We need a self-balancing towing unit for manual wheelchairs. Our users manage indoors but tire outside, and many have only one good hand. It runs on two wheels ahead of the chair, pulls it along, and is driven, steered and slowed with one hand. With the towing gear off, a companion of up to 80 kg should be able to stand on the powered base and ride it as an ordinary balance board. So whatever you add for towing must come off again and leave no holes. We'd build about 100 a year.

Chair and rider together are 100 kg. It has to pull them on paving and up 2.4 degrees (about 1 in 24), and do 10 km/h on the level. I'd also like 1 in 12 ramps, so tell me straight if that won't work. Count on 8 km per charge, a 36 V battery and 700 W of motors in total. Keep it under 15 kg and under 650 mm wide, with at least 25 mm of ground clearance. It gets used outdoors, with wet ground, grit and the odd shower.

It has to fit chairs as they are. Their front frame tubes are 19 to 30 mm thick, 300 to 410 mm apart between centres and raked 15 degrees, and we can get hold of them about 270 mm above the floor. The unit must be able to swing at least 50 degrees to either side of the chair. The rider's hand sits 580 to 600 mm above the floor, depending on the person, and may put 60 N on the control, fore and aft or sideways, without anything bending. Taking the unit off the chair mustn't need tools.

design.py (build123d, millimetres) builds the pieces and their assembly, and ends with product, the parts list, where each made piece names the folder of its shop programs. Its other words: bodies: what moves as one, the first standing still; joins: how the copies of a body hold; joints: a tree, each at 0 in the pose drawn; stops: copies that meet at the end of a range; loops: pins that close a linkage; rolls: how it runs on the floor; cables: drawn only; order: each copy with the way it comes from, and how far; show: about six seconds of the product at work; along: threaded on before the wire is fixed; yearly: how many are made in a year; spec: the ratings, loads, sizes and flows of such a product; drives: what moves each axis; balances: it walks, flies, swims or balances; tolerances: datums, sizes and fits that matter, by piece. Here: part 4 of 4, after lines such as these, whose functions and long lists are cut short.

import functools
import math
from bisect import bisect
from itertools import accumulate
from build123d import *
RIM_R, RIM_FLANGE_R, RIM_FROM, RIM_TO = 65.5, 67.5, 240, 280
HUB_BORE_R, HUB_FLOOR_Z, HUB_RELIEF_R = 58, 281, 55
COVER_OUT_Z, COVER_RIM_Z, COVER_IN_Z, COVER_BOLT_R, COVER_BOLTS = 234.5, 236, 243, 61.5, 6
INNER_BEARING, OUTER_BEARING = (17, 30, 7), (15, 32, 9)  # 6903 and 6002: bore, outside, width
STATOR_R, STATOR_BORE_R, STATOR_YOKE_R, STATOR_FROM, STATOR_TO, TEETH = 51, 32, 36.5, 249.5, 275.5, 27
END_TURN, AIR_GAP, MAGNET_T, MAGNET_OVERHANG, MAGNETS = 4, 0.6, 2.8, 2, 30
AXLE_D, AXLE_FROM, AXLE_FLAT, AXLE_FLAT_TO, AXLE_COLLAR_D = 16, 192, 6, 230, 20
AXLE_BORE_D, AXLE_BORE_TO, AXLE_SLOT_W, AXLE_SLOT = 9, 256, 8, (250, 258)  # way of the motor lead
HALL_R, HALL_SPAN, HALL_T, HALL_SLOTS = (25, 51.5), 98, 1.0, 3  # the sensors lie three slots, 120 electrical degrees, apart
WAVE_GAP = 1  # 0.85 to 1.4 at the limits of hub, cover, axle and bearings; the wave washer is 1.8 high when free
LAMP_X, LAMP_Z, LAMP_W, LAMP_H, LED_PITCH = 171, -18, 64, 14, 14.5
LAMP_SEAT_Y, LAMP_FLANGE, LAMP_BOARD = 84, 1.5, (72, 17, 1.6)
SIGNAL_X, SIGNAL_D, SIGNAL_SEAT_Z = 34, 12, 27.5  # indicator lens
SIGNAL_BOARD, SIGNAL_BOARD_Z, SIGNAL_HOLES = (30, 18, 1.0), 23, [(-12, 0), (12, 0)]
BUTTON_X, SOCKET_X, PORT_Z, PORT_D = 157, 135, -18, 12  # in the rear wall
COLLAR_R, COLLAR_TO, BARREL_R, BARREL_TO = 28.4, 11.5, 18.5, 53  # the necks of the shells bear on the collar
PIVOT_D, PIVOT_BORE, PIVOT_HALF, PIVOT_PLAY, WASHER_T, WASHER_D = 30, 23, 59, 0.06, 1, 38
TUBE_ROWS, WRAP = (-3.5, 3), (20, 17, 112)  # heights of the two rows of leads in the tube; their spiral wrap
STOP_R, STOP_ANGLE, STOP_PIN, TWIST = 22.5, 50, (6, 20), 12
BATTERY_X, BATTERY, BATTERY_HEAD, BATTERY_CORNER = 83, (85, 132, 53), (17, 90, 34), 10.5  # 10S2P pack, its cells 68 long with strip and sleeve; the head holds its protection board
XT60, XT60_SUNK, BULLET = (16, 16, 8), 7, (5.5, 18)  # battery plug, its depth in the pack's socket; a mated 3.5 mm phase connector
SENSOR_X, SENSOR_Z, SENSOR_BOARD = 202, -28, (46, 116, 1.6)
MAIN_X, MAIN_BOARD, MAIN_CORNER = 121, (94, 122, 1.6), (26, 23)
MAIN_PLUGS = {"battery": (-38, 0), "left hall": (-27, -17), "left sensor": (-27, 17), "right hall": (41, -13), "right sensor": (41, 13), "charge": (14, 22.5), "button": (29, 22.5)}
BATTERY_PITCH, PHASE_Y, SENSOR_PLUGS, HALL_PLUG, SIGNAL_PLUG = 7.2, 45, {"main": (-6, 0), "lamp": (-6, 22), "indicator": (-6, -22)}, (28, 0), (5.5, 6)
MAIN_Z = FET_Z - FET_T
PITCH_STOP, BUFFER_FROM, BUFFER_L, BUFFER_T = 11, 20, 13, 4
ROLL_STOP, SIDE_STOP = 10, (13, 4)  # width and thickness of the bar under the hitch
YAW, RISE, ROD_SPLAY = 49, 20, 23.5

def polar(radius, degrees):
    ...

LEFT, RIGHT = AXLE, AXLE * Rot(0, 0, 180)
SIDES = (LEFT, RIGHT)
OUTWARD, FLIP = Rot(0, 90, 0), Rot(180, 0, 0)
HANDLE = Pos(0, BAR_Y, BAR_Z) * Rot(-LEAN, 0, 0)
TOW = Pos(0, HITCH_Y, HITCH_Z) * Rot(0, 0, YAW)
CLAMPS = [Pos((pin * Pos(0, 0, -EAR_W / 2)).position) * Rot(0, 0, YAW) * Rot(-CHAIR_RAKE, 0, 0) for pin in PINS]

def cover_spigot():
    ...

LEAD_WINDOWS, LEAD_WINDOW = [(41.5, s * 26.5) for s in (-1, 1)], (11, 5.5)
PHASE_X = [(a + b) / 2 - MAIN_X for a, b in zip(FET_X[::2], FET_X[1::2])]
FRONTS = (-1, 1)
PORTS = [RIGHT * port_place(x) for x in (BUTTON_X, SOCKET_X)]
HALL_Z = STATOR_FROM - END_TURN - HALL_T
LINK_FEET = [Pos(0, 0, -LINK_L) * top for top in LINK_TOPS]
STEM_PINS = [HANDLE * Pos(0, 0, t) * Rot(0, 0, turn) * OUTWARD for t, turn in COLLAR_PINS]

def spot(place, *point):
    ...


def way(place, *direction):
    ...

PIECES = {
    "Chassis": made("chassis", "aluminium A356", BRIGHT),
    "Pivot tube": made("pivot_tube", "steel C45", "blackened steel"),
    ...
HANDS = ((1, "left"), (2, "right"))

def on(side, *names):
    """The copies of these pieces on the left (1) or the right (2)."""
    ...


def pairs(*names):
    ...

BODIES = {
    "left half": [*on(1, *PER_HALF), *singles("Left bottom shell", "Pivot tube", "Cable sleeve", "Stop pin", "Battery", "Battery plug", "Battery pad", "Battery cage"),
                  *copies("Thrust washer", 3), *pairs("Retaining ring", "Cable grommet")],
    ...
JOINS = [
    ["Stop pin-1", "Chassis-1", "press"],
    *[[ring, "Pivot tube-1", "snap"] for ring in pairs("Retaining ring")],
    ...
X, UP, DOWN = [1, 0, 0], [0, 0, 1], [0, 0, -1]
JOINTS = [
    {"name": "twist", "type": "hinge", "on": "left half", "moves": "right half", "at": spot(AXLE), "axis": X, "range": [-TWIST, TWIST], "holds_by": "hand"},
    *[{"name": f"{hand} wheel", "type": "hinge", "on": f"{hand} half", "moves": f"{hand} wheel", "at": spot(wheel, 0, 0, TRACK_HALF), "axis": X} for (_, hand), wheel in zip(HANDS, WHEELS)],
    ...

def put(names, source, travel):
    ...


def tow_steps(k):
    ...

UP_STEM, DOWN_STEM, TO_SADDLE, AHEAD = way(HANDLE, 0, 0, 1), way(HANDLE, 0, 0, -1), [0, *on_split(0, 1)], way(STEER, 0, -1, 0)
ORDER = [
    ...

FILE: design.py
    {"group": "inner stem", "steps": [{"put": ["Inner stem-1"]}, put(["Snap button-1"], DOWN_STEM, 60), put(["Snap button-2"], UP_STEM, 60)]},
    {"group": "outer stem", "steps": [{"put": ["Outer stem-1"]}, put(["Stem collar-1"], UP_STEM, 25), put(["Ferrule-1"], UP_STEM, 40), put(["Grip-1"], UP_STEM, 30),
                                      *[put([pin], way(place, 0, 0, 1), 30) for pin, place in zip(pairs("Collar dowel"), STEM_PINS)]]},
    put(["@inner stem"], UP_STEM, 95), put(["@outer stem"], UP_STEM, 120),
    *tow_steps(1)[1], *tow_steps(2)[1],
]


def lead(diameter, colour, corners):
    """A cable along corners, each rounded to a little over three diameters."""
    headings = [(b - a).normalized() for a, b in zip(corners, corners[1:])]
    stations = [(corners[0], headings[0])]
    for corner, before, after in zip(corners[1:], headings, headings[1:]):
        reach = BEND * diameter * math.tan(math.radians(before.get_angle(after)) / 2)
        stations += [(corner - before * reach, before), (corner + after * reach, after)]
    stations.append((corners[-1], headings[-1]))
    return {"d": diameter, "finish": f"{colour} rubber", "through": [["left half" if p.X > 0 else "right half", [round(v, 2) for v in p], [round(v, 4) for v in to]] for p, to in stations]}


def via(place, *points):
    return [(place * Pos(*p)).position for p in points]


# cable ways: down beside the axle clamp, under the battery, and in two rows through the pivot tube
BEND, CORE_D, LANE, DROP_X, KEEL_Z, KEEL_END, PLUG_H = 3.3, 2.4, 1.6, 174.5, -46, 98, 6
PARTS_Z = MAIN_Z - MAIN_BOARD[2]
# colour, angle on the stator (none: the Hall lead), lane in the axle, lane in the pivot tube
MOTOR_LEADS = [("yellow", -50, (LANE, -LANE), -6), ("blue", -75, (-LANE, -LANE), -3), ("green", 60, (-LANE, LANE), 0), ("black", None, (LANE, LANE), 3)]


def to_main(x, y, depth, end=PLUG_H):
    """Rises to a plug or pad of the main board."""
    return via(RIGHT, (MAIN_X + x, -y, -depth), (MAIN_X + x, -y, PARTS_Z - end))


def from_sensor(side, plug, z=KEEL_Z):
    x, y = SENSOR_PLUGS[plug]
    return via(side, (SENSOR_X + x, -y, SENSOR_Z - SENSOR_BOARD[2] - PLUG_H), (SENSOR_X + x, -y, z))


def through_tube(lane, depth):
    return via(LEFT, (KEEL_END, lane, KEEL_Z), (PIVOT_HALF, lane, TUBE_ROWS[0]), (-PIVOT_HALF, lane, TUBE_ROWS[0]), (-PIVOT_HALF - depth - TUBE_ROWS[0], lane, -depth))


def motor_leads(side, hand):
    for k, (colour, angle, (x, y), lane) in enumerate(MOTOR_LEADS):
        turn, drop = AXLE_SLOT[1] - LANE - x, DROP_X + x
        start = [(*polar(STATOR_BORE_R + 0.5, angle), STATOR_FROM - END_TURN / 2), (19, y, turn)] if angle else [(*HALL_PLUG, HALL_Z + HALL_T), (HALL_PLUG[0], y, turn)]
        run, depth = via(side * OUTWARD, *start, (x, y, turn), (x, y, drop)), 33 if angle else 22
        run += [*via(side, (drop, lane, KEEL_Z)), *through_tube(lane, depth)] if side is LEFT else via(side, (drop, 3 * k - 32 if angle else y, -depth))
        end = to_main(PHASE_X[k], -PHASE_Y if side is LEFT else PHASE_Y, depth, BULLET[1]) if angle else to_main(*MAIN_PLUGS[f"{hand} hall"], depth)
        yield lead(CORE_D, colour, run + end)


def small_leads(side, front):
    signal, window = (SIGNAL_X + SIGNAL_PLUG[0], SIGNAL_PLUG[1], SIGNAL_BOARD_Z - 0.9), LEAD_WINDOWS[1]
    lamp = [(LAMP_X, front * (LAMP_SEAT_Y - LAMP_FLANGE - LAMP_BOARD[2]), LAMP_Z), (LAMP_X, front * 66, LAMP_Z), (DROP_X - 1.5, front * 45, KEEL_Z + 2)]
    for colours, apart, run in ((("green", "red", "black"), (0.7, 1.1, 0), via(side, signal, (*window, 19), (*window, -18), (KEEL_END, 22, KEEL_Z + 0.5)) + from_sensor(side, "indicator")[::-1]),
                                (("red", "black"), (1.3, 0, 0), via(side, *lamp) + from_sensor(side, "lamp", KEEL_Z + 3)[::-1])):
        for k, colour in enumerate(colours):
            yield lead(1.1, colour, [p + Vector(apart) * (k - (len(colours) - 1) / 2) for p in run])

# Rails: 36 V 30 A from the battery's protection board and fuse (2 x 2.5 mm2, XT60) to both bridges of the main board, 15 A each; 41 V 2 A from the charge socket (XH3) through diode and 3 A fuse;
# 12 V 0.5 A from the LM2594, for gate drivers, trip, sensor boards and lamps; 5 V 60 mA from the 7805, for Hall sensors and buzzer; 3.3 V 60 mA from an AMS1117 on each controller's board.
# Each motor: six IPP045N10N3 (100 V) on three IR2308 with six gate lines, 20 A peak in a phase, by three 1.5 mm2 cores on bullet connectors; its Hall encoder board by five cores (PH5) to the STM32F103.
# The shunt and two phases of each bridge are read both ways. 30 A in a shunt, or a charger in the socket, turns all gates off by the timers' break inputs.
# No brake: the bridges brake electrically. The charger ends at 4.1 V a cell, which leaves room for 15 Wh, a descent of 45 m; from 42 V on, the bridges burn the surplus in the windings.
# Each sensor board (gyroscope, two light gates): four cores (PH4, 12 V and serial line); it switches its lamp (PH2) and indicator (PH3).
# The power button (XH2) is the stop: it opens the feed of the 12 V rail, so all gate drivers go off. It is out of the seated rider's reach, the handle carries no switch,
# and the straps keep the pads pressed: the rider stops by pulling the grip back. The left half's leads pass through the pivot tube in a spiral wrap, free to twist.
# The shells are not sealed: the boards are varnished and the belly drains. Leads of several cores are drawn as one, and their small plugs left out
CABLES = [
    *[cable for side, front, (_, hand) in zip(SIDES, FRONTS, HANDS) for cable in (*motor_leads(side, hand), *small_leads(side, front))],
    lead(3, "black", [*from_sensor(LEFT, "main"), *via(LEFT, (DROP_X + 6, 6, KEEL_Z)), *through_tube(6, 22), *to_main(*MAIN_PLUGS["left sensor"], 22)]),
    lead(3, "black", [*from_sensor(RIGHT, "main"), *to_main(*MAIN_PLUGS["right sensor"], -KEEL_Z)]),
    *[lead(3.2, colour, via(LEFT, (BATTERY_X + XT60_SUNK, y, TUBE_ROWS[1]), (2 - PIVOT_HALF, y, TUBE_ROWS[1]), (-74, y, -14), (-MAIN_X - MAIN_PLUGS["battery"][0], y, PARTS_Z)))
      for y, colour in ((BATTERY_PITCH / 2, "red"), (-BATTERY_PITCH / 2, "black"))],
    *[lead(3, "red", [*via(place, (0, 0, -16), (0, 0, -24)), *via(RIGHT, (x - 9, -PHASE_Y - 2, -21)), *to_main(*MAIN_PLUGS[name], 21)])
      for place, x, name in zip(PORTS, (BUTTON_X, SOCKET_X), ("button", "charge"))],
]


def fits(datums, size, *seats, shoulder=None):
    features = [{"at": list(seat), "size": size, "ra": 0.8} for seat in seats] + ([{"at": list(shoulder), "place": 0.05}] if shoulder else [])
    return {"general": "ISO 2768-mK", "datums": [list(point) for point in datums], "features": features}


TOW_LINE = [round(v, 5) for v in ((CLAMPS[0].position + CLAMPS[1].position) / 2 - TOW.position).normalized()]
product = {
    "name": "Self-balancing wheelchair towing unit",
    "yearly": 100,
    "pieces": PIECES,
    "bodies": BODIES,
    "joins": JOINS,
    "joints": JOINTS,
    "stops": [{"joint": "twist", "at": end, "between": ["Stop pin-1", "Chassis-2"]} for end in (-TWIST, TWIST)]
    + [{"joint": "hitch.lean", "at": end, "between": ["Apex plate-1", buffer]} for end, buffer in zip((-PITCH_STOP, PITCH_STOP), pairs("Pitch buffer"))]
    + [{"joint": "hitch.tilt", "at": end, "between": ["Apex plate-1", "Side stop-1"]} for end in (-ROLL_STOP, ROLL_STOP)],
    "loops": [{"between": [f"{hand} link", f"{hand} half"], "type": "ball", "at": spot(foot), "axis": X} for (_, hand), foot in zip(HANDS, LINK_FEET)],
    # direct drive: 350 W at 400 rpm, electric braking only
    "drives": [{"joint": f"{hand} wheel", "by": on(k, "Stator", "Rotor magnet ring"), "rated": 8, "peak": 15, "speed": 2400, "brake": False} for k, hand in HANDS],
    "rolls": {"along": [0, -1, 0], "wheels": [[f"{hand} wheel", f"Tyre-{k}"] for k, hand in HANDS]},
    "balances": True,
    "cables": CABLES,
    "order": ORDER,
    # the inner bearing rings are a push fit, held between shoulders and the wave washer
    "tolerances": {
        "Hub": fits([(0, RIM_R - 2, RIM_FROM), (HUB_BORE_R, 0, RIM_FROM + 2)], "JS6", (0, 0, HUB_FLOOR_Z + OUTER_BEARING[2] / 2),
                    shoulder=(0, OUTER_BEARING[1] / 2 - 1.5, HUB_FLOOR_Z + OUTER_BEARING[2])),
        "Motor cover": fits([(0, RIM_R - 2, RIM_FROM), (cover_spigot()[1][0], 0, RIM_FROM + 1)], "JS6", (0, 0, COVER_IN_Z - INNER_BEARING[2] / 2),
                            shoulder=(0, INNER_BEARING[1] / 2 - 1.5, COVER_IN_Z - INNER_BEARING[2])),
        "Axle": fits([(0, AXLE_COLLAR_D / 2 - 0.5, COVER_IN_Z)], "h6", (0, INNER_BEARING[0] / 2, COVER_IN_Z - INNER_BEARING[2] / 2), (0, OUTER_BEARING[0] / 2, HUB_FLOOR_Z + OUTER_BEARING[2] / 2),
                     shoulder=(0, OUTER_BEARING[0] / 2 + 0.6, HUB_FLOOR_Z - WAVE_GAP)),
        "Chassis": fits([(WASHER_T / 2, 0, BARREL_R)], "H7", (BARREL_TO / 2, 0, 0)),
        "Pivot tube": fits([(0, PIVOT_BORE / 2 + 1.5, PIVOT_HALF)], "h7", *[(0, (PIVOT_D - PIVOT_PLAY) / 2, z) for z in (0, -BARREL_TO + 5, BARREL_TO - 5)]),
        "together": [["Stem boss", "Stem socket"]],
    },
    "show": [{"light": True, "seconds": 0.5}, {"move": {"roll": 300}, "seconds": 1}, {"move": {"twist": 10, "hitch.turn": -YAW, "roll": 600}, "seconds": 1.5}, {"move": {"twist": -10, "hitch.turn": -2 * YAW, "roll": 900}, "seconds": 1.5},
             {"move": {"twist": 0, "hitch.turn": 0, "roll": 1200}, "seconds": 1.5}],
    "spec": {"grams": 12940, "volts": 36, "watts": 700, "use": "vehicle, outdoor",
             # The tyres' grip sets the loads: 62 N of pull (a slope of 2.4 degrees with 100 kg and its rolling drag) for 22 N at the grip, and 138 N of braking, which puts 200 N into the tow frame.
             # A harder pull skids the tyres and ends on a pitch buffer, where the frame takes the moment as a beam to the chair. 60 N sideways at the grip lifts a wheel.
             "loads": [*[{"on": yoke, "newtons": 100, "way": TOW_LINE, "at": spot(clamp)} for yoke, clamp in zip(pairs("Clamp yoke"), CLAMPS)],
                       *[{"on": "Grip-1", "newtons": 60, "way": push} for push in (way(HANDLE, 0, -1, 0), X)]]},
}
